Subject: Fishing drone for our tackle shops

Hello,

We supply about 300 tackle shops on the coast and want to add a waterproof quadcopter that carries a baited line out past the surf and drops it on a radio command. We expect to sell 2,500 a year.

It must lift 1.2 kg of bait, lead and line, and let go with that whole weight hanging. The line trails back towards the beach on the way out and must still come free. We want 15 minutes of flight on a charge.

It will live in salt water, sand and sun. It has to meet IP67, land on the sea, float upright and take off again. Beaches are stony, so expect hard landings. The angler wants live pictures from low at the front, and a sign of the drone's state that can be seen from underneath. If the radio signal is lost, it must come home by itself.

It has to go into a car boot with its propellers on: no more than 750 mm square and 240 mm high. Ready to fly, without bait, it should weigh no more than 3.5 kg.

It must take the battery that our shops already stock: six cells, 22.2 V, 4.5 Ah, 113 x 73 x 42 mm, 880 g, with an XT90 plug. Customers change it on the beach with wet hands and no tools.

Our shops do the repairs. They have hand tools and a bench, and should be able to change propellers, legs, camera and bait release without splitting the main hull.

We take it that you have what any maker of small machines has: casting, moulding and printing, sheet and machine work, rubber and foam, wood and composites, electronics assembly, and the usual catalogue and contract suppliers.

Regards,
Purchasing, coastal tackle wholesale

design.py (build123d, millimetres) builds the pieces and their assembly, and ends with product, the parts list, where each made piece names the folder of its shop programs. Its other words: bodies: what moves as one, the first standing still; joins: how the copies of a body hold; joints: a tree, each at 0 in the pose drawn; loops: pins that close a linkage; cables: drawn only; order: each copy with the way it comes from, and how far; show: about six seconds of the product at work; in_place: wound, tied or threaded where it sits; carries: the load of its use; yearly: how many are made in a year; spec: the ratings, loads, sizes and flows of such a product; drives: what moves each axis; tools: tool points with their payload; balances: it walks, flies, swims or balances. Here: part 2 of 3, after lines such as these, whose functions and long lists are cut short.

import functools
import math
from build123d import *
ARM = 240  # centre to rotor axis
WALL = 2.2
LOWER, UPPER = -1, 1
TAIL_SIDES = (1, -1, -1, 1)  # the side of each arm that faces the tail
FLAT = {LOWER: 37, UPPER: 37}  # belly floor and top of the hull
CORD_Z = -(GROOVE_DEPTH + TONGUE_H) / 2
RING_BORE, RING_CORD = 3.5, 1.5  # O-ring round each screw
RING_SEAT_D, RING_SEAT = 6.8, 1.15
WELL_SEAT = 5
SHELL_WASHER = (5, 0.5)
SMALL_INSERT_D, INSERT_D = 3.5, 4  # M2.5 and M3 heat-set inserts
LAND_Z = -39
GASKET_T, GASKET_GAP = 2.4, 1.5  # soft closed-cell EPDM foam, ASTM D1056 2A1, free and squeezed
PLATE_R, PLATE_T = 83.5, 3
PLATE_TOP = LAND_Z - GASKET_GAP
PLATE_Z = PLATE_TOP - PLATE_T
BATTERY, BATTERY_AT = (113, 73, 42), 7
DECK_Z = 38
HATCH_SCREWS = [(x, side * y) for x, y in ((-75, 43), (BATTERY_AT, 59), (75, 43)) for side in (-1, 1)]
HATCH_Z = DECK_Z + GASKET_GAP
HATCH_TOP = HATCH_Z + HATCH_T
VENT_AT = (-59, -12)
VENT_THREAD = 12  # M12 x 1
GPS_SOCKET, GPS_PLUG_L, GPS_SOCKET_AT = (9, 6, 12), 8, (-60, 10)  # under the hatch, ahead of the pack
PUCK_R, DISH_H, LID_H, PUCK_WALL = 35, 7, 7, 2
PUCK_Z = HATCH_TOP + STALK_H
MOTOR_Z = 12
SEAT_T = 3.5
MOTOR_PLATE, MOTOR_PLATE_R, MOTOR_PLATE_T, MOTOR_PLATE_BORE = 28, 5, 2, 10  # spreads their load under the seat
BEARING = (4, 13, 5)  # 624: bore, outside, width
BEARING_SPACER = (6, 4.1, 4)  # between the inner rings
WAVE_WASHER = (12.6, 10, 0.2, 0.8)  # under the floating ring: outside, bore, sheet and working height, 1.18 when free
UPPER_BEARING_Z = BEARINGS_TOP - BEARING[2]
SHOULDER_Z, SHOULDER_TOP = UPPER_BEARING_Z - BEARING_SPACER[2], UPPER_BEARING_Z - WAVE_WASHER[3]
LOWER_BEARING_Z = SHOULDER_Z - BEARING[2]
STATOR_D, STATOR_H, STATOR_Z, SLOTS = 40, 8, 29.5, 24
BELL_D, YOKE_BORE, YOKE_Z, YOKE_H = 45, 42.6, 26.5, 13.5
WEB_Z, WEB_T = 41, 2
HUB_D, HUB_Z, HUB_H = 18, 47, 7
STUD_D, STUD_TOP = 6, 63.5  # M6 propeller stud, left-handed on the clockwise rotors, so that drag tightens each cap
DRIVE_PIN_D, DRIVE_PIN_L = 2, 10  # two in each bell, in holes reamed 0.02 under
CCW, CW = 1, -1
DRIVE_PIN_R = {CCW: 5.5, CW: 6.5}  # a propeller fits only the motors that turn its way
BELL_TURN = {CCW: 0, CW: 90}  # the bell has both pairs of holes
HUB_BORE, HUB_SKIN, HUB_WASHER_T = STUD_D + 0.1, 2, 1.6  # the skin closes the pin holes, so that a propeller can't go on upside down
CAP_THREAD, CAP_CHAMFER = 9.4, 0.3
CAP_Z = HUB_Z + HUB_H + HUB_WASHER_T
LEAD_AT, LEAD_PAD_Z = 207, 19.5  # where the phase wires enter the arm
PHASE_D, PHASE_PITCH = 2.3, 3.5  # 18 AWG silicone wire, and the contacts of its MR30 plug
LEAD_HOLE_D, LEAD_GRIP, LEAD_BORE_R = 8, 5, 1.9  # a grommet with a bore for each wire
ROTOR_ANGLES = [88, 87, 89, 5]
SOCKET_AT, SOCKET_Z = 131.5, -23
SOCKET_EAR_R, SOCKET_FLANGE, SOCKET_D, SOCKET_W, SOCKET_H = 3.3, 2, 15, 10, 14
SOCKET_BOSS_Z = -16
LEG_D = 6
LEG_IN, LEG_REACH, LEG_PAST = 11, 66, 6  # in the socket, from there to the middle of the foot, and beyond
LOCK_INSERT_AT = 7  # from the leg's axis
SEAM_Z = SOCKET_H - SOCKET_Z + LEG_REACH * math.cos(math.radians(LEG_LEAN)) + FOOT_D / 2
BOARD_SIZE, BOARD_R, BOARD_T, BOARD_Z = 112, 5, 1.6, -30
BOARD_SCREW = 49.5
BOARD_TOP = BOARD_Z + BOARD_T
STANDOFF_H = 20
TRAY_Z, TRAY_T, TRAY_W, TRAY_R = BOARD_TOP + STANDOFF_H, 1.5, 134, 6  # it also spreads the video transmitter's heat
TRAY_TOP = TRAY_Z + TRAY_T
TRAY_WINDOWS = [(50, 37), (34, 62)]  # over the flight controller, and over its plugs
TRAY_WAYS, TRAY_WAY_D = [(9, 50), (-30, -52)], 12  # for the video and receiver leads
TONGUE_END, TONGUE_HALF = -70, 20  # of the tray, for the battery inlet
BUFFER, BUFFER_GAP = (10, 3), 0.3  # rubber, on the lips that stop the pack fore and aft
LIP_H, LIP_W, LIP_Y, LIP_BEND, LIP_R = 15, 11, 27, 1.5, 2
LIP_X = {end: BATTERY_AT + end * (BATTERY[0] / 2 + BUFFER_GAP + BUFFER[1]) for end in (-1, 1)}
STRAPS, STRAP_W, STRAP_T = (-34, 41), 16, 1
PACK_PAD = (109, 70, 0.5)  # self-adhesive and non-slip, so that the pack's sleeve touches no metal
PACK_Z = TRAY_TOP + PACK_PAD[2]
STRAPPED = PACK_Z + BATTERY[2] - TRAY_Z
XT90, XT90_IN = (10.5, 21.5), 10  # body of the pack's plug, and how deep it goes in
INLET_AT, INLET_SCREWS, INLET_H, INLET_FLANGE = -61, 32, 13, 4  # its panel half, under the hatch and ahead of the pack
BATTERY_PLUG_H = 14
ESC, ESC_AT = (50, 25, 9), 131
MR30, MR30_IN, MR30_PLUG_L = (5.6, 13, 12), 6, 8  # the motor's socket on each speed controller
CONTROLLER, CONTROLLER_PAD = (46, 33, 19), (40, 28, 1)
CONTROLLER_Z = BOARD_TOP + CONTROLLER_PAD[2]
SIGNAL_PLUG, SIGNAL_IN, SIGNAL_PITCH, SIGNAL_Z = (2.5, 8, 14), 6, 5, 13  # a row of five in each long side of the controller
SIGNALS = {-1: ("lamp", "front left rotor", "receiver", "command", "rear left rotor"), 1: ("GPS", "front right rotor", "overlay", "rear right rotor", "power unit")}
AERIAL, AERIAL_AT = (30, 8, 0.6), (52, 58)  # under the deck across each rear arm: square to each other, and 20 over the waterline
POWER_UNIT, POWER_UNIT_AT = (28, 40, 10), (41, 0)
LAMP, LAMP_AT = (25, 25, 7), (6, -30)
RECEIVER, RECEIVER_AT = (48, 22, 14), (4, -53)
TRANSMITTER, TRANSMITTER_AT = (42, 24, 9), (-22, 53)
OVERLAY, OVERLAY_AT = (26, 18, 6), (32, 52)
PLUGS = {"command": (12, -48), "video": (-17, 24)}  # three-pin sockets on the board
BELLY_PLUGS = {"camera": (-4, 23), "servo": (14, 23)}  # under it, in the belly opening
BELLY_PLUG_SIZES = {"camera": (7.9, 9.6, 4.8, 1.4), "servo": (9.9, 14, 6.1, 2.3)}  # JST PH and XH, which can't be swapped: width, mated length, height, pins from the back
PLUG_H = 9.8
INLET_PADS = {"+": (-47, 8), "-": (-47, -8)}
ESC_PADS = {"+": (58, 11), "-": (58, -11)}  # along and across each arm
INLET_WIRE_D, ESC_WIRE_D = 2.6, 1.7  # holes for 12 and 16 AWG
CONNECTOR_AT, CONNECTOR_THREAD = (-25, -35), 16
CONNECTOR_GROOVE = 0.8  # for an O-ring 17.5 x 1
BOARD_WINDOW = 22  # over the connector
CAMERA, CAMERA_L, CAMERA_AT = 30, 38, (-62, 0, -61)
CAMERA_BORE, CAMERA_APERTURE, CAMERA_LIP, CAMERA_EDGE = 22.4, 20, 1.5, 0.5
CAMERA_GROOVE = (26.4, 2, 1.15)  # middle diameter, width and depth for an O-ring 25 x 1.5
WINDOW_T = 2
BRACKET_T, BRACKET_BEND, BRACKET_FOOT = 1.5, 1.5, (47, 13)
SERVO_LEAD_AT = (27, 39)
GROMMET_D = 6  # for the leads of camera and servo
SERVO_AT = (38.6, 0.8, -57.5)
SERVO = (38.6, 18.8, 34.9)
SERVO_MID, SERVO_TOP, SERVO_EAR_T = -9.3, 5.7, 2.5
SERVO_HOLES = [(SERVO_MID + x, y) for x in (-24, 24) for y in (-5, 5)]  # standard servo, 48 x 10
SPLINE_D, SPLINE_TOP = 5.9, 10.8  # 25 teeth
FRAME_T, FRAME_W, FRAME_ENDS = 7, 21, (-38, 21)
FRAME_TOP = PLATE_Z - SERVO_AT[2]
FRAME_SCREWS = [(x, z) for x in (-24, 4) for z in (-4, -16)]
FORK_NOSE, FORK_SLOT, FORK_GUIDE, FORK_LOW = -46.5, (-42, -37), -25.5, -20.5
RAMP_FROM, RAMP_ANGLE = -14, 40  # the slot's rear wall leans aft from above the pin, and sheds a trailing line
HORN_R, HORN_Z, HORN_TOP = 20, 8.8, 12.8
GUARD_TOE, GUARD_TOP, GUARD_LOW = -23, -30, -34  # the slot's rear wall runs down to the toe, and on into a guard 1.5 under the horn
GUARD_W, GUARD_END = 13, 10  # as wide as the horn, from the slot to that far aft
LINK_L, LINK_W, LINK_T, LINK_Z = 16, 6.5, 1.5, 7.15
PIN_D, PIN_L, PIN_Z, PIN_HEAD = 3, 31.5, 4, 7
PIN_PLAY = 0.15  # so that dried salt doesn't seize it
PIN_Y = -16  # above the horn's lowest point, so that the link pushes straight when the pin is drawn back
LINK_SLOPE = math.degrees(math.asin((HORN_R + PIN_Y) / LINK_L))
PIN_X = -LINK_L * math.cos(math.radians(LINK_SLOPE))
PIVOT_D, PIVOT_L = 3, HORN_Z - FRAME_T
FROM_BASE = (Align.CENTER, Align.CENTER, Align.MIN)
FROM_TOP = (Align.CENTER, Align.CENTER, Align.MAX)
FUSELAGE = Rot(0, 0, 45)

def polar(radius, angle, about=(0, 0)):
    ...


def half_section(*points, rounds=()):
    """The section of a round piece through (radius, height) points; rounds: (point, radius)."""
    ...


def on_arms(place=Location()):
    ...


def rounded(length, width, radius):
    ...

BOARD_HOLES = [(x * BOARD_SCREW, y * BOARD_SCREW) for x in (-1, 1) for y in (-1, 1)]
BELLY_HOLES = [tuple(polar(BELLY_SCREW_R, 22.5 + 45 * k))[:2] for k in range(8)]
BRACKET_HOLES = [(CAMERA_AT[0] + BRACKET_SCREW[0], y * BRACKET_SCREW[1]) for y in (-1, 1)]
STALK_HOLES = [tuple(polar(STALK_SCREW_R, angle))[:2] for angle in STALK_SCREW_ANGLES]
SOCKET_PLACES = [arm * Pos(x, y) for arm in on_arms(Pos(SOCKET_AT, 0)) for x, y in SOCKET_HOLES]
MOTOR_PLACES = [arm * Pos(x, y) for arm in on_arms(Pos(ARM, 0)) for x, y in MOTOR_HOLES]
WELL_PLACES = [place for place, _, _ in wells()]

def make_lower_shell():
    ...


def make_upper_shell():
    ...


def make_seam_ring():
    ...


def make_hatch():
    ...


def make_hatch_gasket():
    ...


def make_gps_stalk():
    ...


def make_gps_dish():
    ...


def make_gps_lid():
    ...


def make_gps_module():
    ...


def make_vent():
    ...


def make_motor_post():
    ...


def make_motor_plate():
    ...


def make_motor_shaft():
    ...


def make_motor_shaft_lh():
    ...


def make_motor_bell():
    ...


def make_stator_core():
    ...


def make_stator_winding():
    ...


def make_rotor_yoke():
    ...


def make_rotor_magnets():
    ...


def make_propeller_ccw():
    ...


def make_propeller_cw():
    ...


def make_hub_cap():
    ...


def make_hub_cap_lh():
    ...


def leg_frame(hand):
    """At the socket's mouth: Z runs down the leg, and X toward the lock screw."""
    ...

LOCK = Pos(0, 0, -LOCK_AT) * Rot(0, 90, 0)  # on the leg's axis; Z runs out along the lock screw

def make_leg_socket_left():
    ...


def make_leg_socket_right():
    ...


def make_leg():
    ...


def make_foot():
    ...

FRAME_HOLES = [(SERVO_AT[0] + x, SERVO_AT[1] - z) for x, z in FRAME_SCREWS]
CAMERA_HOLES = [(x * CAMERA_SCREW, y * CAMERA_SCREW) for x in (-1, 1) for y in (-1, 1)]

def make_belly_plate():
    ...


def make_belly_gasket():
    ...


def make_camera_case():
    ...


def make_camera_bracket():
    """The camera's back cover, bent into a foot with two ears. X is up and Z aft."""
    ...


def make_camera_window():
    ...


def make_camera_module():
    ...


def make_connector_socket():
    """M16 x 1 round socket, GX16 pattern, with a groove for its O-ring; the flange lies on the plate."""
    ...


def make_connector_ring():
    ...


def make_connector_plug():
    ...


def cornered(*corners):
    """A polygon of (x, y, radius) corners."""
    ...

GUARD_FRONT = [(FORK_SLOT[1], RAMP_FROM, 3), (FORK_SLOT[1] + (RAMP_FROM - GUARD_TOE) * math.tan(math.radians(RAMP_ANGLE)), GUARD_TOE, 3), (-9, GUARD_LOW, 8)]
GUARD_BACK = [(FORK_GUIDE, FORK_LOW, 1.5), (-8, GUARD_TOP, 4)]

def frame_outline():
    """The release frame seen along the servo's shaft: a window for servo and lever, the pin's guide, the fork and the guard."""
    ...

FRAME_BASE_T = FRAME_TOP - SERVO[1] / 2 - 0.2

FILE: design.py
def make_release_frame():
    with BuildPart() as frame:
        extrude(frame_outline(), FRAME_T, dir=(0, 0, 1))
        guard = cornered((FORK_SLOT[1], RAMP_FROM + 1.5, 0), *GUARD_FRONT, (GUARD_END, GUARD_LOW, 0), (GUARD_END, GUARD_TOP, 0), *reversed(GUARD_BACK), (FORK_GUIDE, RAMP_FROM + 1.5, 0))
        extrude(guard.moved(Pos(0, 0, FRAME_T)), GUARD_W - FRAME_T, dir=(0, 0, 1))
        with Locations((FRAME_ENDS[0], FRAME_TOP, 0)):
            Box(FRAME_ENDS[1] - FRAME_ENDS[0], FRAME_BASE_T, FRAME_W, align=(Align.MIN, Align.MAX, Align.MAX))
        with Locations(*SERVO_HOLES):
            Hole(1.5, FRAME_T)
        with Locations(*[Pos(x, FRAME_TOP, z) * Rot(-90, 0, 0) for x, z in FRAME_SCREWS]):
            Hole(1.5, FRAME_BASE_T)
        with Locations(Pos(FORK_NOSE, PIN_Y, PIN_Z) * Rot(0, -90, 0)):
            Hole(PIN_D / 2, FORK_GUIDE - FORK_NOSE)
    return frame.part


def make_release_pin():
    """Along X, from its pivot forward; the play comes off the pin."""
    with BuildPart() as pin:
        radius, head = (PIN_D - PIN_PLAY) / 2, PIN_HEAD / 2
        with BuildSketch():
            Polygon((head, 0), (head, head - 0.4), (head - 0.4, head), (-head, head), (-head, radius), (0.8 - PIN_L, radius), (-PIN_L, radius - 0.6), (-PIN_L, 0), align=None)
        revolve(axis=Axis.X)
        with Locations((0, 0, FRAME_T - PIN_Z)):
            Box(2 * PIN_HEAD, PIN_HEAD, 2, align=FROM_BASE, mode=Mode.SUBTRACT)
        Hole(1, PIN_HEAD)
    return pin.part


def make_release_link():
    with BuildPart() as link:
        with BuildSketch():
            SlotCenterToCenter(LINK_L, LINK_W)
            with GridLocations(LINK_L, 0, 2, 1):
                Circle(PIVOT_D / 2 + 0.05, mode=Mode.SUBTRACT)
        extrude(amount=LINK_T)
    return link.part


def make_servo_case():
    length, width, height = SERVO
    with BuildPart() as case:
        with BuildSketch(Plane.XY.offset(SERVO_TOP)):
            with Locations((SERVO_MID, 0)):
                RectangleRounded(length, width, 2.1)
        extrude(amount=-height)
        with BuildSketch():
            with Locations((SERVO_MID, 0)):
                RectangleRounded(54, width, 1.5)
            with Locations(*SERVO_HOLES):
                Circle(1.9, mode=Mode.SUBTRACT)
        extrude(amount=-SERVO_EAR_T)
        for z in (-6, -25):  # sealed joints of the case
            with BuildSketch(Plane.XY.offset(z)):
                with Locations((SERVO_MID, 0)):
                    Rectangle(length + 1, width + 1)
                    RectangleRounded(length - 0.6, width - 0.6, 1.8, mode=Mode.SUBTRACT)
            extrude(amount=0.3, mode=Mode.SUBTRACT)
        with Locations((0, 0, SERVO_TOP), (-8, 0, SERVO_TOP - 0.4)):
            Cylinder(6, 1.3, align=FROM_BASE)
        with Locations((0, 0, SERVO_TOP + 1.3)):
            Hole(SPLINE_D / 2 + 0.05, 5)
    return case.part


def make_servo_output():
    with BuildPart() as output:
        with Locations((0, 0, SPLINE_TOP)):
            Cylinder(SPLINE_D / 2, SPLINE_TOP - SERVO_TOP + 3.6, align=FROM_TOP)
            Hole(1.5, 5.5)
    return output.part


def make_servo_horn():
    with BuildPart() as horn:
        with BuildSketch(Plane.XY.offset(HORN_Z)):
            Circle(6)
            Polygon((-5.8, -1.5), (-3.3, -HORN_R - 3), (3.3, -HORN_R - 3), (5.8, -1.5), align=None)
            with Locations((0, -HORN_R - 4.5)):
                Circle(4)
        extrude(amount=3.3)
        with BuildSketch(Plane.XY.offset(HORN_Z + 3.3)):  # flute between two ribs
            with Locations((0, -HORN_R / 2 - 2)):
                SlotOverall(10, 3.6, rotation=90)
        extrude(amount=-1, mode=Mode.SUBTRACT)
        with Locations((0, 0, HORN_TOP)):
            Cylinder(5.5, HORN_TOP - SERVO_TOP - 1.8, align=FROM_TOP)
            Hole(1.6)
        with Locations((0, 0, SPLINE_TOP)):
            Cylinder(SPLINE_D / 2, 5, align=FROM_TOP, mode=Mode.SUBTRACT)
        with Locations((0, -HORN_R, HORN_TOP), (0, -HORN_R - 4.5, HORN_TOP)):
            Hole(1)
    return horn.part


# ---------------------------------------------------------------- electrics

ESC_HOLES = [[tuple((Rot(0, 0, 90 * k - 45) * Pos(*pad)).position)[:2] for pad in ESC_PADS.values()] for k in range(4)]


def make_power_board():
    with BuildPart() as board:
        with BuildSketch():
            RectangleRounded(BOARD_SIZE, BOARD_SIZE, BOARD_R)
            with Locations(*BOARD_HOLES):
                Circle(1.6, mode=Mode.SUBTRACT)
            with Locations(CONNECTOR_AT):
                Circle(BOARD_WINDOW / 2, mode=Mode.SUBTRACT)
            with Locations(*INLET_PADS.values()):
                Circle(INLET_WIRE_D / 2, mode=Mode.SUBTRACT)
            with Locations(*[hole for pair in ESC_HOLES for hole in pair]):
                Circle(ESC_WIRE_D / 2, mode=Mode.SUBTRACT)
        extrude(amount=BOARD_T)
    return board.part


INLET_HOLES = [(INLET_AT, y * INLET_SCREWS / 2) for y in (-1, 1)]


LIPS = [(-1, -LIP_Y, LIP_W), (-1, LIP_Y, LIP_W), (1, 0, 2 * LIP_Y + LIP_W)]  # end of the pack, middle, width


def tray_window(margin=0):
    with BuildSketch() as window:
        for length, width in TRAY_WINDOWS:
            Rectangle(length + 2 * margin, width + 2 * margin)
        fillet(window.vertices(), 2)
    return window.face()


def tray_outline(flap=0):
    """The flat of the tray as far as the bends of its lips, or that much further."""
    front, rear = LIP_X[-1] + LIP_BEND, LIP_X[1] - LIP_BEND
    with BuildSketch() as outline:
        RectangleRounded(BOARD_SIZE, TRAY_W, TRAY_R)
        with Locations((TONGUE_END / 2, 0)):
            RectangleRounded(-TONGUE_END, 2 * TONGUE_HALF, TRAY_R)
        with Locations((front, 0)), GridLocations(0, 2 * LIP_Y, 1, 2):
            Rectangle(LIP_H, LIP_W, align=(Align.MAX, Align.CENTER), mode=Mode.SUBTRACT)
        with Locations(*[(front + TRAY_T - LIP_H / 2, y + side * (LIP_W + TRAY_T) / 2) for _, y, _ in LIPS[:2] for side in (-1, 1)]):  # reliefs
            SlotOverall(LIP_H, TRAY_T, mode=Mode.SUBTRACT)
        with Locations((rear, 0)):
            Rectangle(LIP_H, LIPS[2][2], align=(Align.MAX, Align.CENTER))
        for end, y, width in LIPS if flap else ():
            with Locations(((front if end < 0 else rear) + end * flap / 2, y)):
                tab = Rectangle(flap, width)
            fillet([v for v in outline.vertices() if abs(v.X - tab.center().X - end * flap / 2) < 0.01 and abs(v.Y - y) < width / 2 + 0.01], LIP_R)
        with Locations(*[(x, y * (BATTERY[1] / 2 + STRAP_T / 2)) for x in STRAPS for y in (-1, 1)]):
            SlotOverall(STRAP_W + 4, 3.5, mode=Mode.SUBTRACT)
        add(tray_window(), mode=Mode.SUBTRACT)
        with Locations((INLET_AT, 0)):
            RectangleRounded(XT90[0] + 0.6, XT90[1] + 0.6, 1.6, mode=Mode.SUBTRACT)
    return outline.face()


def make_tray():
    outer = LIP_BEND + TRAY_T
    with BuildPart() as tray:
        extrude(tray_outline(), TRAY_T, dir=(0, 0, 1))
        for end, y, width in LIPS:
            root, inside, outside = (LIP_X[end] + end * step for step in (-LIP_BEND, 0, TRAY_T))
            with BuildSketch(Plane.XZ.offset(-y)) as lip:
                Polygon((root - end, 0), (outside, 0), (outside, LIP_H), (inside, LIP_H), (inside, TRAY_T), (root - end, TRAY_T), align=None)
                fillet(lip.vertices().sort_by_distance((outside, 0, 0))[0], outer)
                fillet(lip.vertices().sort_by_distance((inside, TRAY_T, 0))[0], LIP_BEND)
            extrude(amount=width / 2, both=True)
        fillet(tray.edges().filter_by(Axis.X).group_by(Axis.Z)[-1], LIP_R)
        with Locations(*BOARD_HOLES, *INLET_HOLES):
            Hole(1.7)
        with Locations(*TRAY_WAYS):
            Hole(TRAY_WAY_D / 2)
    return tray.part


def pack_pad_outline():
    """It overlaps the cut edge of the tray's window."""
    with BuildSketch() as outline:
        with Locations((BATTERY_AT, 0)):
            RectangleRounded(*PACK_PAD[:2], 3)
        add(tray_window(-0.5), mode=Mode.SUBTRACT)
    return outline.face()


def make_pack_pad():
    with BuildPart() as pad:
        extrude(pack_pad_outline(), PACK_PAD[2], dir=(0, 0, 1))
    return pad.part


def cased(size, corner=2, edge=0.8):
    with BuildPart() as case:
        extrude(rounded(*size[:2], corner), size[2])
        fillet(case.faces().sort_by(Axis.Z)[-1].edges(), edge)
    return case.part


def make_battery():
    with BuildPart() as battery:
        Box(*BATTERY, align=FROM_BASE)
        fillet(battery.edges(), 3)
        with Locations((-BATTERY[0] / 2, 0, 34)):
            Box(6, 18, 6)  # seven-pin balance plug
    return battery.part


def make_battery_strap():
    with BuildPart() as strap:
        with BuildSketch(Plane.YZ):
            RectangleRounded(BATTERY[1] + 2 * STRAP_T, STRAPPED + 2 * STRAP_T, 2)
            RectangleRounded(BATTERY[1], STRAPPED, 1, mode=Mode.SUBTRACT)
        extrude(amount=STRAP_W / 2, both=True)
    return strap.part


def socket_body(width, depth, length, plugged):
    """A connector's shell; Z points out of its mouth."""
    with BuildPart() as socket:
        extrude(rounded(width, depth, 1.2), -length)
        extrude(keyed(width - 2, depth - 2), -plugged, dir=(0, 0, 1), mode=Mode.SUBTRACT)
    return socket.part


def plug_body(width, depth, length, plugged):
    with BuildPart() as plug:
        extrude(rounded(width, depth, 1.2), length)
        extrude(keyed(width - 1.96, depth - 2), -plugged, dir=(0, 0, 1))
    return plug.part


def keyed(width, depth):
    """The section of a plug, with two corners cut off so that it goes in one way."""
    with BuildSketch() as section:
        Rectangle(width, depth)
        chamfer(section.vertices().group_by(Axis.Y)[-1], min(width, depth) / 4)
    return section.face()


def make_battery_inlet():
    """Its flange lies under the tray, so that it is soldered to the board before the tray goes on."""
    with BuildPart() as inlet:
        extrude(rounded(XT90[0] + 3.5, INLET_SCREWS + 8, 4), -INLET_FLANGE)
        with Locations((0, 0, INLET_H)):
            add(socket_body(*XT90, INLET_H + INLET_FLANGE + 2, XT90_IN))
        with GridLocations(0, INLET_SCREWS, 1, 2):
            Hole(1.5)  # brass nuts, moulded in
    return inlet.part


MOTOR_SOCKET = Pos(ESC[0] / 2 - MR30[2], 0, ESC[2] + MR30[0] / 2) * Rot(0, -90, 0)


def make_speed_controller():
    with BuildPart() as esc:
        Box(*ESC, align=FROM_BASE)
        fillet(esc.edges().filter_by(Axis.X), 2)
        with Locations((-MR30[2] / 2, 0, ESC[2])), GridLocations(0, 3.5, 1, 5):
            Box(ESC[0] - MR30[2] - 8, 1.5, 2, mode=Mode.SUBTRACT)  # fins of its heat spreader
        with Locations(MOTOR_SOCKET):
            add(socket_body(*MR30, MR30_IN))
    return esc.part


SIGNAL_SOCKETS = {name: Pos((k - 2) * SIGNAL_PITCH, side * CONTROLLER[1] / 2, SIGNAL_Z) * Rot(-90 * side, 0, 0) for side, row in SIGNALS.items() for k, name in enumerate(row)}


def make_flight_controller():
    with BuildPart() as controller:
        add(cased(CONTROLLER, 3, 1.5))
        with Locations(*SIGNAL_SOCKETS.values()):
            add(Solid.extrude(keyed(SIGNAL_PLUG[0] - 0.04, SIGNAL_PLUG[1]), (0, 0, -SIGNAL_IN)), mode=Mode.SUBTRACT)
    return controller.part


def make_signal_plug():
    with BuildPart() as plug:
        extrude(keyed(*SIGNAL_PLUG[:2]).moved(Pos(0, 0, -SIGNAL_IN)), SIGNAL_PLUG[2], dir=(0, 0, 1))
    return plug.part


def slab(length, width, thickness):
    with BuildPart() as part:
        extrude(rounded(length, width, 1), thickness)
    return part.part


def make_video_transmitter():
    with BuildPart() as transmitter:
        add(cased(TRANSMITTER, 1))
        with Locations((-TRANSMITTER[0] / 2 + 6, 3, TRANSMITTER[2])):
            Cylinder(4, 7, align=FROM_BASE)  # SMA nut
            Cylinder(2.8, 26, align=FROM_BASE)  # aerial
    return transmitter.part


def make_board_plug():
    with BuildPart() as plug:
        Box(10, 5.8, 7, align=FROM_BASE)
        Box(8.2, 4.2, PLUG_H, align=FROM_BASE)
    return plug.part


def side_plug(width, length, height, back):
    """A side-entry socket with its plug, hanging under the board; the lead leaves toward -Y."""
    with BuildPart() as plug:
        with Locations((0, back, 0)):
            Box(width, length - 2, height, align=(Align.CENTER, Align.MAX, Align.MAX))
        with Locations((0, back, -0.6)):
            Box(width - 1.4, length, height - 1.2, align=(Align.CENTER, Align.MAX, Align.MAX))
    return plug.part


# ---------------------------------------------------------------- standard parts

def tube(outside, bore, length):
    with BuildPart() as part:
        Cylinder(outside / 2, length, align=FROM_BASE)
        Hole(bore / 2)
    return part.part


def threaded_insert(outside, thread, length):
    with BuildPart() as part:
        Cylinder(outside / 2, length, align=FROM_TOP)
        Hole(thread / 2)
    return part.part


def o_ring(bore, cord):
    with BuildPart() as ring:
        Torus((bore + cord) / 2, cord / 2)
    return ring.part


def nut(thread, flats, height):
    with BuildPart() as part:
        with BuildSketch():
            RegularPolygon(flats / 2, 6, major_radius=False)
            Circle(thread / 2, mode=Mode.SUBTRACT)
        extrude(amount=height)
    return part.part


def socket_screw(thread, length, head, height, key, button=False, shoulder=None):
    crown = [(head / 2, 0.25), (head * 0.42, height * 0.55), (key * 0.65, height)] if button else [(head / 2, height - 0.25), (head / 2 - 0.25, height)]
    neck = [(thread / 2, -shoulder[1]), (shoulder[0] / 2, -shoulder[1]), (shoulder[0] / 2, 0)] if shoulder else [(thread / 2, 0)]
    with BuildPart() as screw:
        revolve(half_section((0, -length), (thread / 2 - 0.3, -length), (thread / 2, 0.3 - length), *neck, (head / 2, 0), *crown, (0, height)), Axis.Z)
        with BuildSketch(Plane.XY.offset(height)):
            RegularPolygon(key / 2, 6, major_radius=False)
        extrude(amount=-0.55 * height, mode=Mode.SUBTRACT)
    return screw.part


def make_shell_screw():
    diameter, thickness = SHELL_WASHER
    with BuildPart() as screw:
        with Locations((0, 0, thickness)):
            add(socket_screw(2.5, 10, 4.5, 2.5, 2))
        Cylinder(diameter / 2, thickness, align=FROM_BASE)
    return screw.part


def make_tapping_screw():
    with BuildPart() as screw:
        revolve(half_section((0, -9.5), (0.2, -9.5), (1.1, -7.7), (1.1, 0), (2.1, 0), (2.1, 1), (1.4, 1.8), (0, 1.8)), Axis.Z)
        with Locations((0, 0, 1.8)), PolarLocations(0, 2, angular_range=180):
            Box(2.2, 0.5, 1.8, mode=Mode.SUBTRACT)
    return screw.part


def thumb_screw(collar, head):
    with BuildPart() as screw:
        revolve(half_section((0, -8), (1.2, -8), (1.5, -7.7), (1.5, 0), (3.5, 0), (3.5, 1.5), (2.5, 2), (2.5, collar), (4, collar), (4, collar + head - 0.5), (3.5, collar + head), (0, collar + head)), Axis.Z)
        with Locations((0, 0, collar)), PolarLocations(4, 16):
            Box(0.6, 0.6, head, align=FROM_BASE, mode=Mode.SUBTRACT)
    return screw.part


def make_standoff():
    with BuildPart() as standoff:
        with BuildSketch():
            RegularPolygon(2.75, 6, major_radius=False)
        extrude(amount=STANDOFF_H)
        Cylinder(1.5, 6, align=FROM_TOP)
        with Locations((0, 0, STANDOFF_H)):
            Hole(1.5, 8)
    return standoff.part


def make_drive_pin():
    with BuildPart() as pin:
        Cylinder(DRIVE_PIN_D / 2, DRIVE_PIN_L, align=FROM_BASE)
        chamfer(pin.edges().filter_by(GeomType.CIRCLE), 0.2)
    return pin.part


def make_bearing_outer():
    with BuildPart() as ring:
        r, width = BEARING[1] / 2, BEARING[2]
        revolve(half_section((5.2, 0), (r, 0), (r, width), (5.2, width), (5.2, width - 0.3), (3.5, width - 0.3), (3.5, 0.3), (5.2, 0.3)), Axis.Z)
    return ring.part


def make_wave_washer():
    outside, bore, sheet, height = WAVE_WASHER
    wave = (height - sheet) / 2
    rim = lambda diameter: Edge.make_spline([polar(diameter / 2, angle) + Vector(0, 0, wave + wave * math.cos(math.radians(3 * angle))) for angle in range(0, 360, 10)], periodic=True)
    with BuildPart() as washer:
        extrude(Face.make_surface_from_curves(rim(bore), rim(outside)), amount=sheet, dir=(0, 0, 1))
    return washer.part


def make_pack_buffer():
    with BuildPart() as buffer:
        Cone(BUFFER[0] / 2 - 0.8, BUFFER[0] / 2, BUFFER[1], align=FROM_TOP)
    return buffer.part


def make_tray_grommet():
    with BuildPart() as part:
        with Locations((0, 0, 1), (0, 0, -TRAY_T - 1)):
            Cylinder(TRAY_WAY_D / 2 + 2, 2)
        fillet(part.edges(), 0.8)
        Cylinder(TRAY_WAY_D / 2, TRAY_T, align=FROM_TOP)
        Hole(TRAY_WAY_D / 2 - 2)
    return part.part


def grommet(bore, grip, hole=GROMMET_D, bores=((0, 0),)):
    neck, flange = hole / 2 + 0.35, hole / 2 + 1.5
    with BuildPart() as part:
        revolve(half_section((0, 1.2), (flange - 0.5, 1.2), (flange, 0), (neck, 0), (neck, -grip), (flange, -grip), (flange - 0.5, -grip - 1.2), (0, -grip - 1.2)), Axis.Z)
        with Locations(*bores):
            Hole(bore / 2)
    return part.part


LEAD_BORES = [tuple(polar(LEAD_BORE_R, 120 * k))[:2] for k in (-1, 0, 1)]


# ---------------------------------------------------------------- places

HULL = Pos(0, 0, SEAM_Z)
BODY = HULL * FUSELAGE
ARMS = [HULL * arm for arm in on_arms()]
MOTORS = [arm * Pos(ARM, 0, MOTOR_Z) for arm in ARMS]
ROTORS = [Pos(motor.position) * Rot(0, 0, angle) for motor, angle in zip(MOTORS, ROTOR_ANGLES)]
HANDS = (CCW, CW, CCW, CW)
SOCKETS = [arm * Pos(SOCKET_AT, 0, SOCKET_Z) for arm in ARMS]
LEGS = [socket * leg_frame(hand) for socket, hand in zip(SOCKETS, TAIL_SIDES)]
RELEASE = BODY * Pos(*SERVO_AT) * Rot(90, 0, 0)
CAMERA_PLACE = BODY * Pos(*CAMERA_AT) * Rot(0, -90, 0)
CAMERA_BACK = CAMERA_PLACE * Rot(180, 0, 0)
CONNECTOR = BODY * Pos(*CONNECTOR_AT, PLATE_TOP)
OVER = Rot(180, 0, 0)
ESCS = [arm * Pos(ESC_AT, 0, SOCKET_BOSS_Z) for arm in ARMS]
GPS_MOUTH = Pos(GPS_SOCKET_AT[0], GPS_SOCKET_AT[1] + GPS_SOCKET[2], HATCH_Z - GPS_SOCKET[1] / 2) * Rot(-90, 0, 0)
ROOF_Z = FLAT[UPPER] - WALL
BUFFERS = [BODY * Pos(x, side * LIP_Y, TRAY_Z + LIP_H - BUFFER[0] / 2 - 1) * Rot(0, 90 * end, 0) for end, x in LIP_X.items() for side in (-1, 1)]


def at(points, z):
    return [BODY * Pos(x, y, z) for x, y in points]


if __name__ == "__main__":
    shell_screw, cap_m3, cap_m2 = make_shell_screw(), socket_screw(3, 10, 5.5, 3, 2.5), socket_screw(2, 6, 3.8, 2, 1.5)
    button_m25, button_m3, short_m3 = socket_screw(2.5, 6, 4.7, 1.4, 1.5, True), socket_screw(3, 8, 5.7, 1.65, 2, True), socket_screw(3, 6, 5.7, 1.65, 2, True)
    lock_screw, pivot = socket_screw(3, 5, 5.7, 1.65, 2, True), socket_screw(2, PIVOT_L + 4, 4.5, 2, 1.5, shoulder=(PIVOT_D, PIVOT_L))
    small_insert, board_insert, stop_insert = threaded_insert(SMALL_INSERT_D, 2.5, 4), threaded_insert(INSERT_D, 3, 4), threaded_insert(INSERT_D, 3, 6)
    ring, seal_washer, nut_m3, lock_insert = o_ring(RING_BORE, RING_CORD), tube(7, 3, 1), nut(3, 5.5, 2.4), threaded_insert(INSERT_D, 3, 3)
    post, motor_plate, bell = make_motor_post(), make_motor_plate(), make_motor_bell()
    shaft, shaft_lh, cap, cap_lh = make_motor_shaft(), make_motor_shaft_lh(), make_hub_cap(), make_hub_cap_lh()
    core, winding, yoke, magnets = make_stator_core(), make_stator_winding(), make_rotor_yoke(), make_rotor_magnets()
    outer_ring, inner_ring, drive_pin = make_bearing_outer(), tube(6.9, BEARING[0], BEARING[2]), make_drive_pin()
    spacer, wave_washer = tube(*BEARING_SPACER), make_wave_washer()
    shaft_washer, hub_washer, lead_grommet = tube(6, 2.7, 0.5), tube(HUB_D, 6.4, HUB_WASHER_T), grommet(PHASE_D, LEAD_GRIP, LEAD_HOLE_D, LEAD_BORES)
    ccw, cw, left, right, leg, foot = make_propeller_ccw(), make_propeller_cw(), make_leg_socket_left(), make_leg_socket_right(), make_leg(), make_foot()
    hatch_screw, belly_screw, tapping, standoff = thumb_screw(5, 5), thumb_screw(3, 4), make_tapping_screw(), make_standoff()
    esc, strap, board_plug = make_speed_controller(), make_battery_strap(), make_board_plug()
    motor_plug, signal_plug, aerial = plug_body(*MR30[:2], MR30_PLUG_L, MR30_IN), make_signal_plug(), slab(*AERIAL)
    buffer, tray_grommet = make_pack_buffer(), make_tray_grommet()
    shaft_end = LOWER_BEARING_Z - 0.5
    assembly = Compound(children=[
        HULL * make_lower_shell(),  # Lower shell-1
        HULL * make_upper_shell(),  # Upper shell-1
        HULL * Pos(0, 0, CORD_Z) * make_seam_ring(),  # Seam ring-1
        *[HULL * p * Pos(0, 0, -WELL_SEAT) * OVER * shell_screw for p in WELL_PLACES],  # Shell screw
        *[HULL * p * Pos(0, 0, -RING_SEAT / 2) * ring for p in WELL_PLACES],  # Column O-ring
        *[HULL * p * OVER * small_insert for p in WELL_PLACES],  # Shell insert
        *[p * post for p in MOTORS],  # Motor post
        *[p * Pos(0, 0, -SEAT_T - MOTOR_PLATE_T) * motor_plate for p in MOTORS],  # Motor plate
        *[HULL * p * Pos(0, 0, MOTOR_Z - SEAT_T - MOTOR_PLATE_T) * OVER * cap_m3 for p in MOTOR_PLACES],  # Motor screw
        *[HULL * p * Pos(0, 0, MOTOR_Z - RING_SEAT / 2) * ring for p in MOTOR_PLACES],  # Motor O-ring
        *[p * Pos(0, 0, z) * outer_ring for z in (UPPER_BEARING_Z, LOWER_BEARING_Z) for p in MOTORS],  # Bearing outer ring
        *[p * Pos(0, 0, z) * inner_ring for z in (UPPER_BEARING_Z, LOWER_BEARING_Z) for p in ROTORS],  # Bearing inner ring
        *[p * Pos(0, 0, SHOULDER_Z) * spacer for p in ROTORS],  # Bearing spacer
        *[p * Pos(0, 0, SHOULDER_TOP) * wave_washer for p in MOTORS],  # Wave washer
        *[p * Pos(0, 0, STATOR_Z) * core for p in MOTORS],  # Motor stator
        *[p * Pos(0, 0, STATOR_Z) * winding for p in MOTORS],  # Motor winding
        *[p * Pos(0, 0, YOKE_Z) * yoke for p in ROTORS],  # Motor rotor
        *[p * Pos(0, 0, YOKE_Z + 0.2) * magnets for p in ROTORS],  # Motor magnets
        *[p * Rot(0, 0, BELL_TURN[hand]) * bell for p, hand in zip(ROTORS, HANDS)],  # Motor bell
        *[p * shaft for p in ROTORS[0::2]],  # Motor shaft
        *[p * shaft_lh for p in ROTORS[1::2]],  # Motor shaft LH
        *[p * Pos(0, 0, shaft_end) * shaft_washer for p in ROTORS],  # Shaft washer
        *[p * Pos(0, 0, shaft_end) * OVER * button_m25 for p in ROTORS],  # Shaft screw with thread lock
        *[p * Pos(0, y * DRIVE_PIN_R[hand], WEB_Z) * drive_pin for y in (-1, 1) for p, hand in zip(ROTORS, HANDS)],  # Drive pin
        *[p * Pos(0, 0, HUB_Z) * ccw for p in ROTORS[0::2]],  # Propeller CCW
        *[p * Pos(0, 0, HUB_Z) * cw for p in ROTORS[1::2]],  # Propeller CW
        *[p * Pos(0, 0, HUB_Z + HUB_H) * hub_washer for p in ROTORS],  # Hub washer
        *[p * Pos(0, 0, CAP_Z) * Rot(0, 0, 90) * cap for p in ROTORS[0::2]],  # Hub cap
        *[p * Pos(0, 0, CAP_Z) * Rot(0, 0, 90) * cap_lh for p in ROTORS[1::2]],  # Hub cap LH
        *[p * Pos(LEAD_AT, 0, LEAD_PAD_Z) * lead_grommet for p in ARMS],  # Motor lead grommet
        *[p * left for p in SOCKETS[0::3]],  # Leg socket left
        *[p * right for p in SOCKETS[1:3]],  # Leg socket right
        *[HULL * p * Pos(0, 0, SOCKET_Z) * OVER * small_insert for p in SOCKET_PLACES],  # Socket insert
        *[HULL * p * Pos(0, 0, SOCKET_Z - SOCKET_FLANGE) * OVER * button_m25 for p in SOCKET_PLACES],  # Socket screw
        *[p * leg for p in LEGS],  # Leg
        *[p * LOCK * Pos(0, 0, LEG_D / 2 + 5) * lock_screw for p in LEGS],  # Leg lock screw
        *[p * LOCK * Pos(0, 0, LOCK_INSERT_AT) * lock_insert for p in LEGS],  # Lock insert
        *[p * Pos(0, 0, LEG_REACH) * foot for p in LEGS],  # Foot
        BODY * Pos(0, 0, HATCH_Z) * make_hatch(),  # Hatch-1
        BODY * Pos(0, 0, (DECK_Z + HATCH_Z - GASKET_T) / 2) * make_hatch_gasket(),  # Hatch gasket-1

        *[p * stop_insert for p in at(HATCH_SCREWS, HATCH_Z)],  # Hatch insert
        *[p * hatch_screw for p in at(HATCH_SCREWS, HATCH_TOP)],  # Hatch thumb screw
        BODY * Pos(*VENT_AT, HATCH_TOP) * make_vent(),  # Vent-1
        BODY * Pos(*VENT_AT, HATCH_TOP + 0.55) * o_ring(14, 1.5),  # Vent O-ring-1
        BODY * Pos(*VENT_AT, HATCH_Z - 3) * nut(VENT_THREAD, 15, 3),  # Vent nut-1
        BODY * Pos(0, 0, HATCH_TOP) * make_gps_stalk(),  # GPS stalk-1
        *[p * OVER * tapping for p in at(STALK_HOLES, HATCH_Z)],  # Stalk screw
        BODY * Pos(0, 0, PUCK_Z) * make_gps_dish(),  # GPS dish-1
        BODY * Pos(0, 0, PUCK_Z + PUCK_WALL) * make_gps_module(),  # GPS and compass module-1
        BODY * Pos(0, 0, PUCK_Z + DISH_H) * make_gps_lid(),  # GPS lid-1
        BODY * GPS_MOUTH * socket_body(*GPS_SOCKET, 6),  # GPS socket-1
        BODY * GPS_MOUTH * plug_body(*GPS_SOCKET[:2], GPS_PLUG_L, 6),  # GPS plug-1
        BODY * Pos(0, 0, PLATE_Z) * make_belly_plate(),  # Belly plate-1
        BODY * Pos(0, 0, (LAND_Z + PLATE_TOP - GASKET_T) / 2) * make_belly_gasket(),  # Belly gasket-1
        *[p * OVER * stop_insert for p in at(BELLY_HOLES, PLATE_TOP)],  # Belly insert
        *[p * OVER * belly_screw for p in at(BELLY_HOLES, PLATE_Z)],  # Belly thumb screw
        CAMERA_PLACE * make_camera_case(),  # Camera case-1
        CAMERA_PLACE * Pos(0, 0, CAMERA_L - CAMERA_LIP - WINDOW_T) * make_camera_window(),  # Camera window-1
        CAMERA_PLACE * Pos(0, 0, CAMERA_L - CAMERA_LIP - WINDOW_T - 26) * make_camera_module(),  # Camera-1
        CAMERA_PLACE * Pos(0, 0, CAMERA_GROOVE[2] / 2) * o_ring(25, 1.5),  # Camera O-ring-1
        CAMERA_BACK * make_camera_bracket(),  # Camera bracket-1
        CAMERA_BACK * Pos(0, 0, BRACKET_T) * grommet(3, BRACKET_T),  # Camera grommet-1
        *[CAMERA_BACK * Pos(x, y, BRACKET_T) * cap_m2 for x, y in CAMERA_HOLES],  # Camera screw
        *[p * button_m3 for p in at(BRACKET_HOLES, PLATE_TOP + 1)],  # Bracket screw
        *[p * seal_washer for p in at(BRACKET_HOLES + FRAME_HOLES, PLATE_TOP)],  # Sealing washer
        *[p * OVER * nut_m3 for p in at(BRACKET_HOLES, PLATE_Z - BRACKET_T)],  # Bracket nut
        CONNECTOR * make_connector_socket(),  # Connector socket-1
        CONNECTOR * Pos(0, 0, CONNECTOR_GROOVE / 2) * o_ring(17.5, 1),  # Connector O-ring-1
        CONNECTOR * Pos(0, 0, -PLATE_T - 2) * nut(CONNECTOR_THREAD, 18, 2),  # Connector nut-1
        CONNECTOR * Pos(0, 0, -13) * make_connector_ring(),  # Connector ring-1
        CONNECTOR * Pos(0, 0, -13) * make_connector_plug(),  # Connector plug-1
        RELEASE * make_release_frame(),  # Release frame-1
        *[p * button_m3 for p in at(FRAME_HOLES, PLATE_TOP + 1)],  # Frame screw
        RELEASE * make_servo_case(),  # Release servo-1
        *[RELEASE * Pos(x, y, -SERVO_EAR_T) * OVER * button_m3 for x, y in SERVO_HOLES],  # Servo screw
        RELEASE * make_servo_output(),  # Servo output-1
        RELEASE * make_servo_horn(),  # Servo horn-1
        RELEASE * Pos(0, 0, HORN_TOP) * short_m3,  # Horn screw-1
        RELEASE * Pos(PIN_X / 2, (PIN_Y - HORN_R) / 2, LINK_Z) * Rot(0, 0, -LINK_SLOPE) * make_release_link(),  # Release link-1
        RELEASE * Pos(PIN_X, PIN_Y, PIN_Z) * make_release_pin(),  # Release pin-1
        RELEASE * Pos(0, -HORN_R, FRAME_T) * OVER * pivot,  # Pivot screw-1
        RELEASE * Pos(PIN_X, PIN_Y, HORN_Z) * pivot,  # Pivot screw-2
        BODY * Pos(*SERVO_LEAD_AT, PLATE_TOP) * grommet(2.5, PLATE_T),  # Servo lead grommet-1
        BODY * Pos(0, 0, BOARD_Z) * make_power_board(),  # Power board-1
        *[p * board_insert for p in at(BOARD_HOLES, BOARD_Z)],  # Board insert
        *[p * standoff for p in at(BOARD_HOLES, BOARD_TOP)],  # Standoff
        *[p * board_plug for p in at(PLUGS.values(), BOARD_TOP)],  # Board plug
        BODY * Pos(*BELLY_PLUGS["camera"], BOARD_Z) * side_plug(*BELLY_PLUG_SIZES["camera"]),  # Camera plug-1
        BODY * Pos(*BELLY_PLUGS["servo"], BOARD_Z) * side_plug(*BELLY_PLUG_SIZES["servo"]),  # Servo plug-1
        BODY * Pos(0, 0, BOARD_TOP) * slab(*CONTROLLER_PAD),  # Controller pad-1
        BODY * Pos(0, 0, CONTROLLER_Z) * make_flight_controller(),  # Flight controller-1
        *[BODY * Pos(0, 0, CONTROLLER_Z) * p * signal_plug for p in SIGNAL_SOCKETS.values()],  # Signal plug
        BODY * Pos(*POWER_UNIT_AT, BOARD_TOP) * cased(POWER_UNIT),  # Power unit-1
        BODY * Pos(*LAMP_AT, BOARD_Z) * OVER * cased(LAMP),  # Status lamp-1
        *[p * esc for p in ESCS],  # Speed controller
        *[p * MOTOR_SOCKET * motor_plug for p in ESCS],  # Motor plug
        BODY * Pos(0, 0, TRAY_Z) * make_tray(),  # Tray-1
        *[p * button_m3 for p in at(BOARD_HOLES, TRAY_TOP)],  # Tray screw
        *[p * tray_grommet for p in at(TRAY_WAYS, TRAY_TOP)],  # Tray grommet
        *[p * buffer for p in BUFFERS],  # Pack buffer
        BODY * Pos(0, 0, TRAY_TOP) * make_pack_pad(),  # Pack pad-1
        BODY * Pos(*RECEIVER_AT, TRAY_TOP) * cased(RECEIVER),  # Receiver-1
        *[BODY * Pos(AERIAL_AT[0], side * AERIAL_AT[1], ROOF_Z - AERIAL[2]) * Rot(0, 0, -45 * side) * aerial for side in (-1, 1)],  # Receiver aerial
        BODY * Pos(*TRANSMITTER_AT, TRAY_TOP) * make_video_transmitter(),  # Video transmitter-1
        BODY * Pos(*OVERLAY_AT, TRAY_TOP) * cased(OVERLAY, 1),  # Overlay module-1
        BODY * Pos(INLET_AT, 0, TRAY_Z) * make_battery_inlet(),  # Battery inlet-1
        *[p * short_m3 for p in at(INLET_HOLES, TRAY_TOP)],  # Inlet screw
        BODY * Pos(INLET_AT, 0, TRAY_Z + INLET_H) * plug_body(*XT90, BATTERY_PLUG_H, XT90_IN),  # Battery plug-1
        BODY * Pos(BATTERY_AT, 0, PACK_Z) * make_battery(),  # Battery-1
        *[BODY * Pos(x, 0, TRAY_Z + STRAPPED / 2) * strap for x in STRAPS],  # Battery strap
    ])


# ---------------------------------------------------------------- product

def copies(name, *numbers):
    """Names of copies: copies("Leg", 4) gives the first four, copies("Leg", 2, 3) those from the second to the third."""
    first, last = (1, numbers[0]) if len(numbers) == 1 else numbers
    return [f"{name}-{k}" for k in range(first, last + 1)]


def one(*names):
    return [f"{name}-1" for name in names]


def point(place, *xyz):
    return [round(v, 3) for v in (place * Pos(*xyz)).position]


def way(place, *xyz):
    return [round(v, 5) for v in ((place * Pos(*xyz)).position - place.position).normalized()]


def made(name, material, finish, **more):
    return {name: {"folder": name.lower().replace(" ", "_"), "material": material, "finish": finish, **more}}


def bought(name, what, finish=None, material=None, grams=None, threads=None, **more):
    told = {"finish": finish, "material": material, "grams": grams, "threads": threads}
    return {name: {"bought": what, **{key: value for key, value in told.items() if value}, **more}}


def thread(male, d, pitch, start, end, x=0, y=0):
    return {"male": male, "d": d, "pitch": pitch, "from": [x, y, start], "to": [x, y, end]}


def put(names, direction, travel, **more):
    return {"put": [names] if isinstance(names, str) else names, "from": direction, "travel": travel, **more}


def cable(d, colour, place, *points):
    """Each point is a place and the way that the cable runs there."""
    return {"d": d, "finish": f"{colour} rubber", "through": [["airframe", point(place, *p), way(place, *w)] for p, w in points]}


UP, DOWN = [0, 0, 1], [0, 0, -1]
AFT, AHEAD, PORT, STARBOARD = way(BODY, 1, 0, 0), way(BODY, -1, 0, 0), way(BODY, 0, -1, 0), way(BODY, 0, 1, 0)
X, Y, Z, _X, _Y, _Z = (1, 0, 0), (0, 1, 0), (0, 0, 1), (-1, 0, 0), (0, -1, 0), (0, 0, -1)
ROTOR_NAMES = ["rear left rotor", "rear right rotor", "front right rotor", "front left rotor"]
PROPELLERS = ["Propeller CCW-1", "Propeller CW-1", "Propeller CCW-2", "Propeller CW-2"]
SHAFTS, CAPS = ([f"{name}-1", f"{name} LH-1", f"{name}-2", f"{name} LH-2"] for name in ("Motor shaft", "Hub cap"))
LEG_SOCKETS = ["Leg socket left-1", "Leg socket right-1", "Leg socket right-2", "Leg socket left-2"]
WHITE, BLACK, STAINLESS = "#f1f1f4 plastic", "black anodised", "stainless steel"
MOTOR = "frameless brushless outrunner motor 4008, 380 KV, 22.2 V, 24 slots, 0.2 mm laminations, coils of 12 turns in delta, 22 magnets N42SH, sensorless, proofed against water"
SERVO_UNIT = "waterproof hobby servo standard 38.6 x 18.8 x 34.9, metal gears, potentiometer, 6 V, 1.18 N m"
SOCKET_UNIT = "sealed round panel socket M16 x 1, 3 pins, 5 A, IP68"
PLUG_UNIT = "sealed round elbow plug M16 x 1, 3 contacts, 5 A, IP68"
VENT_UNIT = "breather vent M12 x 1 with PTFE membrane, IP68"


def motor_steps(n):
    """Only the lower bearing is pressed, by its outer ring; the upper one slides in with the rotor."""
    part = lambda name, k=0: f"{name}-{n + k}"
    return [
        {"group": f"rotor {n}", "steps": [
            {"put": [part("Motor bell")]},
            put(SHAFTS[n - 1], DOWN, 30),
            put([part("Drive pin"), part("Drive pin", 4)], UP, 10),
            put([part("Motor rotor"), part("Motor magnets")], DOWN, 30),
            put([part("Bearing outer ring"), part("Bearing inner ring")], DOWN, 16),
            put(part("Bearing spacer"), DOWN, 12)]},
        {"group": f"motor {n}", "steps": [
            {"put": [part("Motor post")]},
            put([part("Bearing outer ring", 4), part("Bearing inner ring", 4)], DOWN, 33),
            put(part("Wave washer"), UP, 10),
            put([part("Motor stator"), part("Motor winding")], UP, 16),
            put(f"@rotor {n}", UP, 22),
            put(part("Shaft washer"), DOWN, 28),
            put(part("Shaft screw with thread lock"), DOWN, 32)]}]


def tail(mouth, length):
    """Where a lead leaves a plug of that length, and its way."""
    return point(mouth, 0, 0, length), way(mouth, *Z)


def signal(name):
    return tail(Pos(0, 0, CONTROLLER_Z) * SIGNAL_SOCKETS[name], SIGNAL_PLUG[2] - SIGNAL_IN)


def speed_controller_leads(k):
    """The pair from the power board, and the signal lead from the flight controller, which passes the standoff."""
    inner, z = ESC_AT - ESC[0] / 2, SOCKET_BOSS_Z + ESC[2] / 2
    fore, side = (1, 1, -1, -1)[k], (-1, 1, 1, -1)[k]
    start, diagonal = signal(ROTOR_NAMES[k]), (fore, side, 0)
    return [
        *[cable(2.8, colour, ARMS[k], ((inner, math.copysign(9, y), z), _X), ((x + 16, y, z - 2), (-1, 0, -0.2)), ((x, y, BOARD_TOP), _Z)) for colour, (x, y) in zip(("red", "black"), ESC_PADS.values())],
        cable(2, "white", BODY, start, ((start[0][0] + fore * 14, side * 39, SIGNAL_LEVEL), (fore, side * 0.1, 0)), ((fore * (BOARD_SCREW + 4), side * (BOARD_SCREW - 4), z - 1), diagonal),
              ((fore * inner / math.sqrt(2), side * inner / math.sqrt(2), z), diagonal))]


def phase_leads(k):
    """Three wires from the motor's plug to its coils. Their loop lets the upper shell lift 70 before they are unplugged."""
    x, z, loop = ESC_AT + ESC[0] / 2 - MR30[2] - MR30_PLUG_L, SOCKET_BOSS_Z + ESC[2] + MR30[0] / 2, 7.5
    return [cable(PHASE_D, "black", ARMS[k], ((x, y, z), _X), ((x - 10, y, z), _X), ((x - 10 - loop, y, z + loop), Z), ((x - 10, y, z + 2 * loop), X), ((LEAD_AT - 11, y, 2), X),
                  ((LEAD_AT + along, across, LEAD_PAD_Z - LEAD_GRIP - 1), Z), ((LEAD_AT + along, across, LEAD_PAD_Z), Z), ((LEAD_AT + 7 + along, 0.7 * y, LEAD_PAD_Z + 7), X),
                  ((ARM - 20.5, 0.9 * y, LEAD_PAD_Z + 7), X), ((ARM - 13.5, y, LEAD_PAD_Z + 14), Z), ((ARM - 13.5, y, MOTOR_Z + STATOR_Z - 2), Z))
            for y, (along, across) in zip((-PHASE_PITCH, 0, PHASE_PITCH), LEAD_BORES)]


def plug_mouth(name):
    (x, y), (_, length, height, back) = BELLY_PLUGS[name], BELLY_PLUG_SIZES[name]
    return x, y + back - length, BOARD_Z - height / 2


PLUG_TOP = BOARD_TOP + PLUG_H
UNDER_TRAY, UNDER_BOARD, SIGNAL_LEVEL = TRAY_Z - 3, BOARD_Z - 3, CONTROLLER_Z + SIGNAL_Z
BATTERY_PLUG_TOP = TRAY_Z + INLET_H + BATTERY_PLUG_H

product = {
    "name": "Waterproof fishing quadcopter drone",
    "yearly": 2500,
    "pieces": {
        **made("Lower shell", "ASA", WHITE),
        **made("Upper shell", "ASA", WHITE),
        **made("Seam ring", "silicone", "white rubber"),
        **made("Motor post", "aluminium 6061-T6", BLACK),
        **made("Motor bell", "aluminium 6061-T6", BLACK),
        **made("Motor plate", "aluminium 5052-H32", "aluminium"),
        **made("Motor shaft", "stainless steel 420", STAINLESS, threads=[thread(True, STUD_D, 1, STUD_TOP, CAP_Z - 1)]),
        **made("Motor shaft LH", "stainless steel 420", STAINLESS, threads=[{**thread(True, STUD_D, 1, STUD_TOP, CAP_Z - 1), "left": True}]),
        **made("Propeller CCW", "PA6-GF30", "#38383a plastic"),
        **made("Propeller CW", "PA6-GF30", "#38383a plastic"),
        **made("Hub cap", "aluminium 6061-T6", BLACK, threads=[thread(False, STUD_D, 1, 0, CAP_THREAD)]),
        **made("Hub cap LH", "aluminium 6061-T6", BLACK, threads=[{**thread(False, STUD_D, 1, 0, CAP_THREAD), "left": True}]),
        **made("Leg socket left", "PA6-GF30", "black plastic"),
        **made("Leg socket right", "PA6-GF30", "black plastic"),
        **made("Foot", "foam", "#fbe022 foam"),
        **made("Hatch", "phenolic laminate", WHITE),
        **made("Hatch gasket", "foam", "black foam"),
        **made("GPS stalk", "ASA", WHITE),
        **made("GPS dish", "ASA", WHITE),
        **made("GPS lid", "ASA", WHITE),
        **made("Belly plate", "acrylic", "clear"),
        **made("Belly gasket", "foam", "#8d9694 foam"),
        **made("Camera case", "aluminium 6061-T6", BLACK),
        **made("Camera bracket", "aluminium 5052-H32", BLACK),
        **made("Release frame", "aluminium 6061-T6", BLACK),
        **made("Release link", "acetal (POM)", "black plastic"),
        **made("Release pin", "stainless steel 316", STAINLESS),
        **made("Power board", "FR4", "#dcdcdc plastic"),
        **made("Tray", "aluminium 5052-H32", BLACK),
        **made("Pack pad", "silicone", "black rubber"),
        # The socket and button screws come with a dry nylon lock patch, since liquid thread lock cracks ASA and acrylic; their designations leave it out
        **bought("Shell screw", "socket cap screw M2.5 x 10 with captive washer 5 x 0.5", STAINLESS, "stainless steel 316", 0.7, [thread(True, 2.5, 0.45, 0, SHELL_WASHER[1] - 10)]),
        **bought("Motor screw", "ISO4762 M3x10", STAINLESS, "stainless steel 316"),
        **bought("Camera screw", "ISO4762 M2x6", "blackened steel", "stainless steel 316"),
        **bought("Shaft screw with thread lock", "ISO7380 M2.5x6", STAINLESS, "stainless steel 316"),
        **bought("Socket screw", "ISO7380 M2.5x6", "blackened steel", "stainless steel 316"),
        **bought("Leg lock screw", "ISO7380 M3x5", "blackened steel", "stainless steel 316"),
        **bought("Horn screw", "ISO7380 M3x6", STAINLESS, "stainless steel 316"),
        **bought("Bracket screw", "ISO7380 M3x8", STAINLESS, "stainless steel 316"),
        **bought("Frame screw", "ISO7380 M3x8", STAINLESS, "stainless steel 316"),
        **bought("Servo screw", "ISO7380 M3x8", STAINLESS, "stainless steel 316"),
        **bought("Tray screw", "ISO7380 M3x8", STAINLESS, "stainless steel 316"),
        **bought("Inlet screw", "ISO7380 M3x6", STAINLESS, "stainless steel 316"),
        **bought("Stalk screw", "TAPPING 2.2x9.5", STAINLESS, "stainless steel 316"),
        **bought("Bracket nut", "ISO4032 M3", "blackened steel", "stainless steel 316"),
        **bought("Shaft washer", "ISO7089 M2.5", STAINLESS, "stainless steel 316"),
        **bought("Drive pin", "ISO2338 2x10", STAINLESS, "stainless steel 316"),
        **bought("Shell insert", "INSERT M2.5x4"),
        **bought("Socket insert", "INSERT M2.5x4"),
        **bought("Lock insert", "INSERT M3x3"),
        **bought("Board insert", "INSERT M3x4"),
        **bought("Hatch insert", "INSERT M3x6"),
        **bought("Belly insert", "INSERT M3x6"),
        **bought("Column O-ring", "ORING 3.5x1.5", material="silicone"),
        **bought("Motor O-ring", "ORING 3.5x1.5", material="silicone"),
        **bought("Camera O-ring", "ORING 25x1.5", material="silicone"),
        **bought("Vent O-ring", "ORING 14x1.5", material="silicone"),
        **bought("Connector O-ring", "ORING 17.5x1", material="silicone"),
        **bought("Bearing outer ring", "BEARING 624", STAINLESS, "stainless steel 420"),
        **bought("Bearing inner ring", "BEARING 624", STAINLESS, "stainless steel 420"),
        **bought("Bearing spacer", "precision spacer sleeve 4.1 x 6 x 4", STAINLESS, "stainless steel 316", 0.5),
        **bought("Wave washer", "wave spring washer for bearing 624, 12.6 x 10 x 0.2, 15 N", STAINLESS, "stainless spring steel 301", 0.07, flexible=True),
        **bought("Leg", "pultruded carbon fibre rod 6 x 83", "#2b2b2d plastic", "carbon fibre", 3.6),
        **bought("Hub washer", "large washer ISO7093 M6, 18 x 1.6", BLACK, "aluminium, anodised", 1),
        **bought("Sealing washer", "bonded sealing washer M3, 7 x 1, EPDM lip", STAINLESS, "stainless steel 316", 0.2),
        **bought("Hatch thumb screw", "knurled thumb screw M3 x 8, with collar, head 8 x 10", STAINLESS, "stainless steel 316", 3.2, [thread(True, 3, 0.5, 0, -8)]),
        **bought("Belly thumb screw", "knurled thumb screw M3 x 8, with collar, head 8 x 7", STAINLESS, "stainless steel 316", 2.4, [thread(True, 3, 0.5, 0, -8)]),
        **bought("Pivot screw", "shoulder screw 3 x 1.8, M2 x 4, with thread lock", STAINLESS, "stainless steel 316", 0.4, [thread(True, 2, 0.4, -PIVOT_L, -PIVOT_L - 4)]),
        **bought("Standoff", "male-female hexagon standoff M3 x 20 + 6, 5.5 across flats", "aluminium", "aluminium, anodised", 1.4, [thread(True, 3, 0.5, 0, -6), thread(False, 3, 0.5, STANDOFF_H, STANDOFF_H - 8)]),
        **bought("Motor lead grommet", "sealing grommet for three wires of 2.3, 8 x 5", "black rubber", "rubber EPDM", 0.5),
        **bought("Tray grommet", "rubber grommet for a 12 mm hole, 12 x 8, 1.5 mm panel", "black rubber", "rubber EPDM", 0.9),
        **bought("Pack buffer", "FOOT 10x3"),
        **bought("Controller pad", "double-sided foam mounting pad 40 x 28 x 1", "#8d9694 foam", "foam", 0.4),
        **bought("Servo lead grommet", "sealing grommet 2.5 x 6 x 3", "black rubber", "rubber EPDM", 0.3),
        **bought("Camera grommet", "sealing grommet 3 x 6 x 1.5", "black rubber", "rubber EPDM", 0.2),
        **bought("Motor stator", MOTOR, "dark grey paint", "electrical steel, epoxy coated", 36.6),
        **bought("Motor winding", MOTOR, "copper", "enamelled copper, varnished", 16),
        **bought("Motor rotor", MOTOR, "black paint", "steel, epoxy coated", 17.5),
        **bought("Motor magnets", MOTOR, "nickel", "neodymium, nickel plated", 8.4),
        **bought("Speed controller", "brushless speed controller 40 A, 22.2 V, sleeved and coated, with MR30 motor socket", "#22305a plastic", "circuit board in sleeve", 35),
        **bought("Flight controller", "flight controller 5 V 1.5 W with gyros, accelerometers and barometer", "#c0281e plastic", "ABS", 27),
        **bought("Power unit", "flight controller power unit, 22.2 V in, 5 V 3 A out, with low-voltage protection", "dark grey plastic", "ABS", 28),
        **bought("Status lamp", "LED and USB unit 5 V 0.3 W", "#c5ccd6 plastic", "PC", 13),
        **bought("GPS and compass module", "GPS and compass module 5 V 0.3 W, 46 x 9", "dark grey plastic", "ABS", 27),
        **bought("Receiver", "radio receiver 2.4 GHz, 10 channels, 5 V 0.3 W", "black plastic", "ABS", 13),
        **bought("Receiver aerial", "self-adhesive aerial 2.4 GHz, 30 x 8, on 1.1 coax with U.FL plug", "black plastic", "flexible circuit board", 0.6),
        **bought("Video transmitter", "video transmitter 5.8 GHz 600 mW, 12 V 3 W, with aerial", "aluminium", "circuit board with heat sink", 26),
        **bought("Overlay module", "video data overlay module 12 V 0.6 W", "#1f6b3a plastic", "circuit board in sleeve", 8),
        **bought("Board plug", "JST XH connector, 3 pins, 3 A, socket with its keyed plug", "white plastic", "PA6", 0.6),
        **bought("Servo plug", "JST XH side-entry connector, 3 pins, 3 A, socket with its keyed plug", "white plastic", "PA6", 0.7),
        **bought("Camera plug", "JST PH side-entry connector, 3 pins, 2 A, socket with its keyed plug", "white plastic", "PA6", 0.4),
        **bought("Motor plug", "MR30 plug, 3 pins, 30 A, keyed", "yellow plastic", "PA6", 1.2),
        **bought("Signal plug", "keyed signal plug 2.5 x 8, 3 A, crimped on its lead", "black plastic", "PA6", 0.3),
        **bought("GPS socket", "latching wire-to-wire connector, 4 pins, 1 A, socket", "black plastic", "PA6", 0.6),
        **bought("GPS plug", "latching wire-to-wire connector, 4 pins, 1 A, keyed plug", "black plastic", "PA6", 0.5),
        **bought("Battery", "lithium polymer battery 6S 22.2 V 4.5 Ah 25C with balance plug", "#2a2d35 plastic", "pouch cells in sleeve", 880),
        **bought("Battery plug", "XT90 plug 90 A on the battery's leads", "yellow plastic", "PA6", 8),
        **bought("Battery inlet", "XT90E panel connector 90 A", "yellow plastic", "PA6", 11, [thread(False, 3, 0.5, 0, -INLET_FLANGE, 0, side * INLET_SCREWS / 2) for side in (-1, 1)]),
        **bought("Battery strap", "hook and loop strap 16 x 320", "black fabric", "fabric", 4),
        **bought("Vent", VENT_UNIT, STAINLESS, "stainless steel 316", 14, [thread(True, VENT_THREAD, 1, 0, -6)]),
        **bought("Vent nut", "panel nut M12 x 1, 15 across flats", STAINLESS, "stainless steel 316", 2, [thread(False, VENT_THREAD, 1, 0, 3)]),
        **bought("Camera", "bullet camera module 700 lines, 12 V 1 W, with lens", "black plastic", "ABS and glass", 14),
        **bought("Camera window", "glass window 22 x 2", "clear", "glass", 2),
        **bought("Connector socket", SOCKET_UNIT, STAINLESS, "stainless steel 316", 12, [thread(True, CONNECTOR_THREAD, 1, 0, -11)]),
        **bought("Connector nut", "panel nut M16 x 1, 18 across flats", STAINLESS, "stainless steel 316", 1.4, [thread(False, CONNECTOR_THREAD, 1, 0, 2)]),
        **bought("Connector ring", PLUG_UNIT, STAINLESS, "stainless steel 316", 5, [thread(False, CONNECTOR_THREAD, 1, 2, 8)]),
        **bought("Connector plug", PLUG_UNIT, "#2b2b2b plastic", "PVC", 10),
        **bought("Release servo", SERVO_UNIT, "#2b2b2b plastic", "PA6-GF30", 54),
        **bought("Servo output", SERVO_UNIT, STAINLESS, "stainless steel 303", 1.2, [thread(False, 3, 0.5, SPLINE_TOP, SPLINE_TOP - 5.5)]),
        **bought("Servo horn", "aluminium servo horn, 25-tooth spline", "#0a9cc8 paint", "aluminium, anodised", 3, [thread(False, 2, 0.4, HORN_Z, HORN_Z + 3.3, 0, -HORN_R)]),
    },
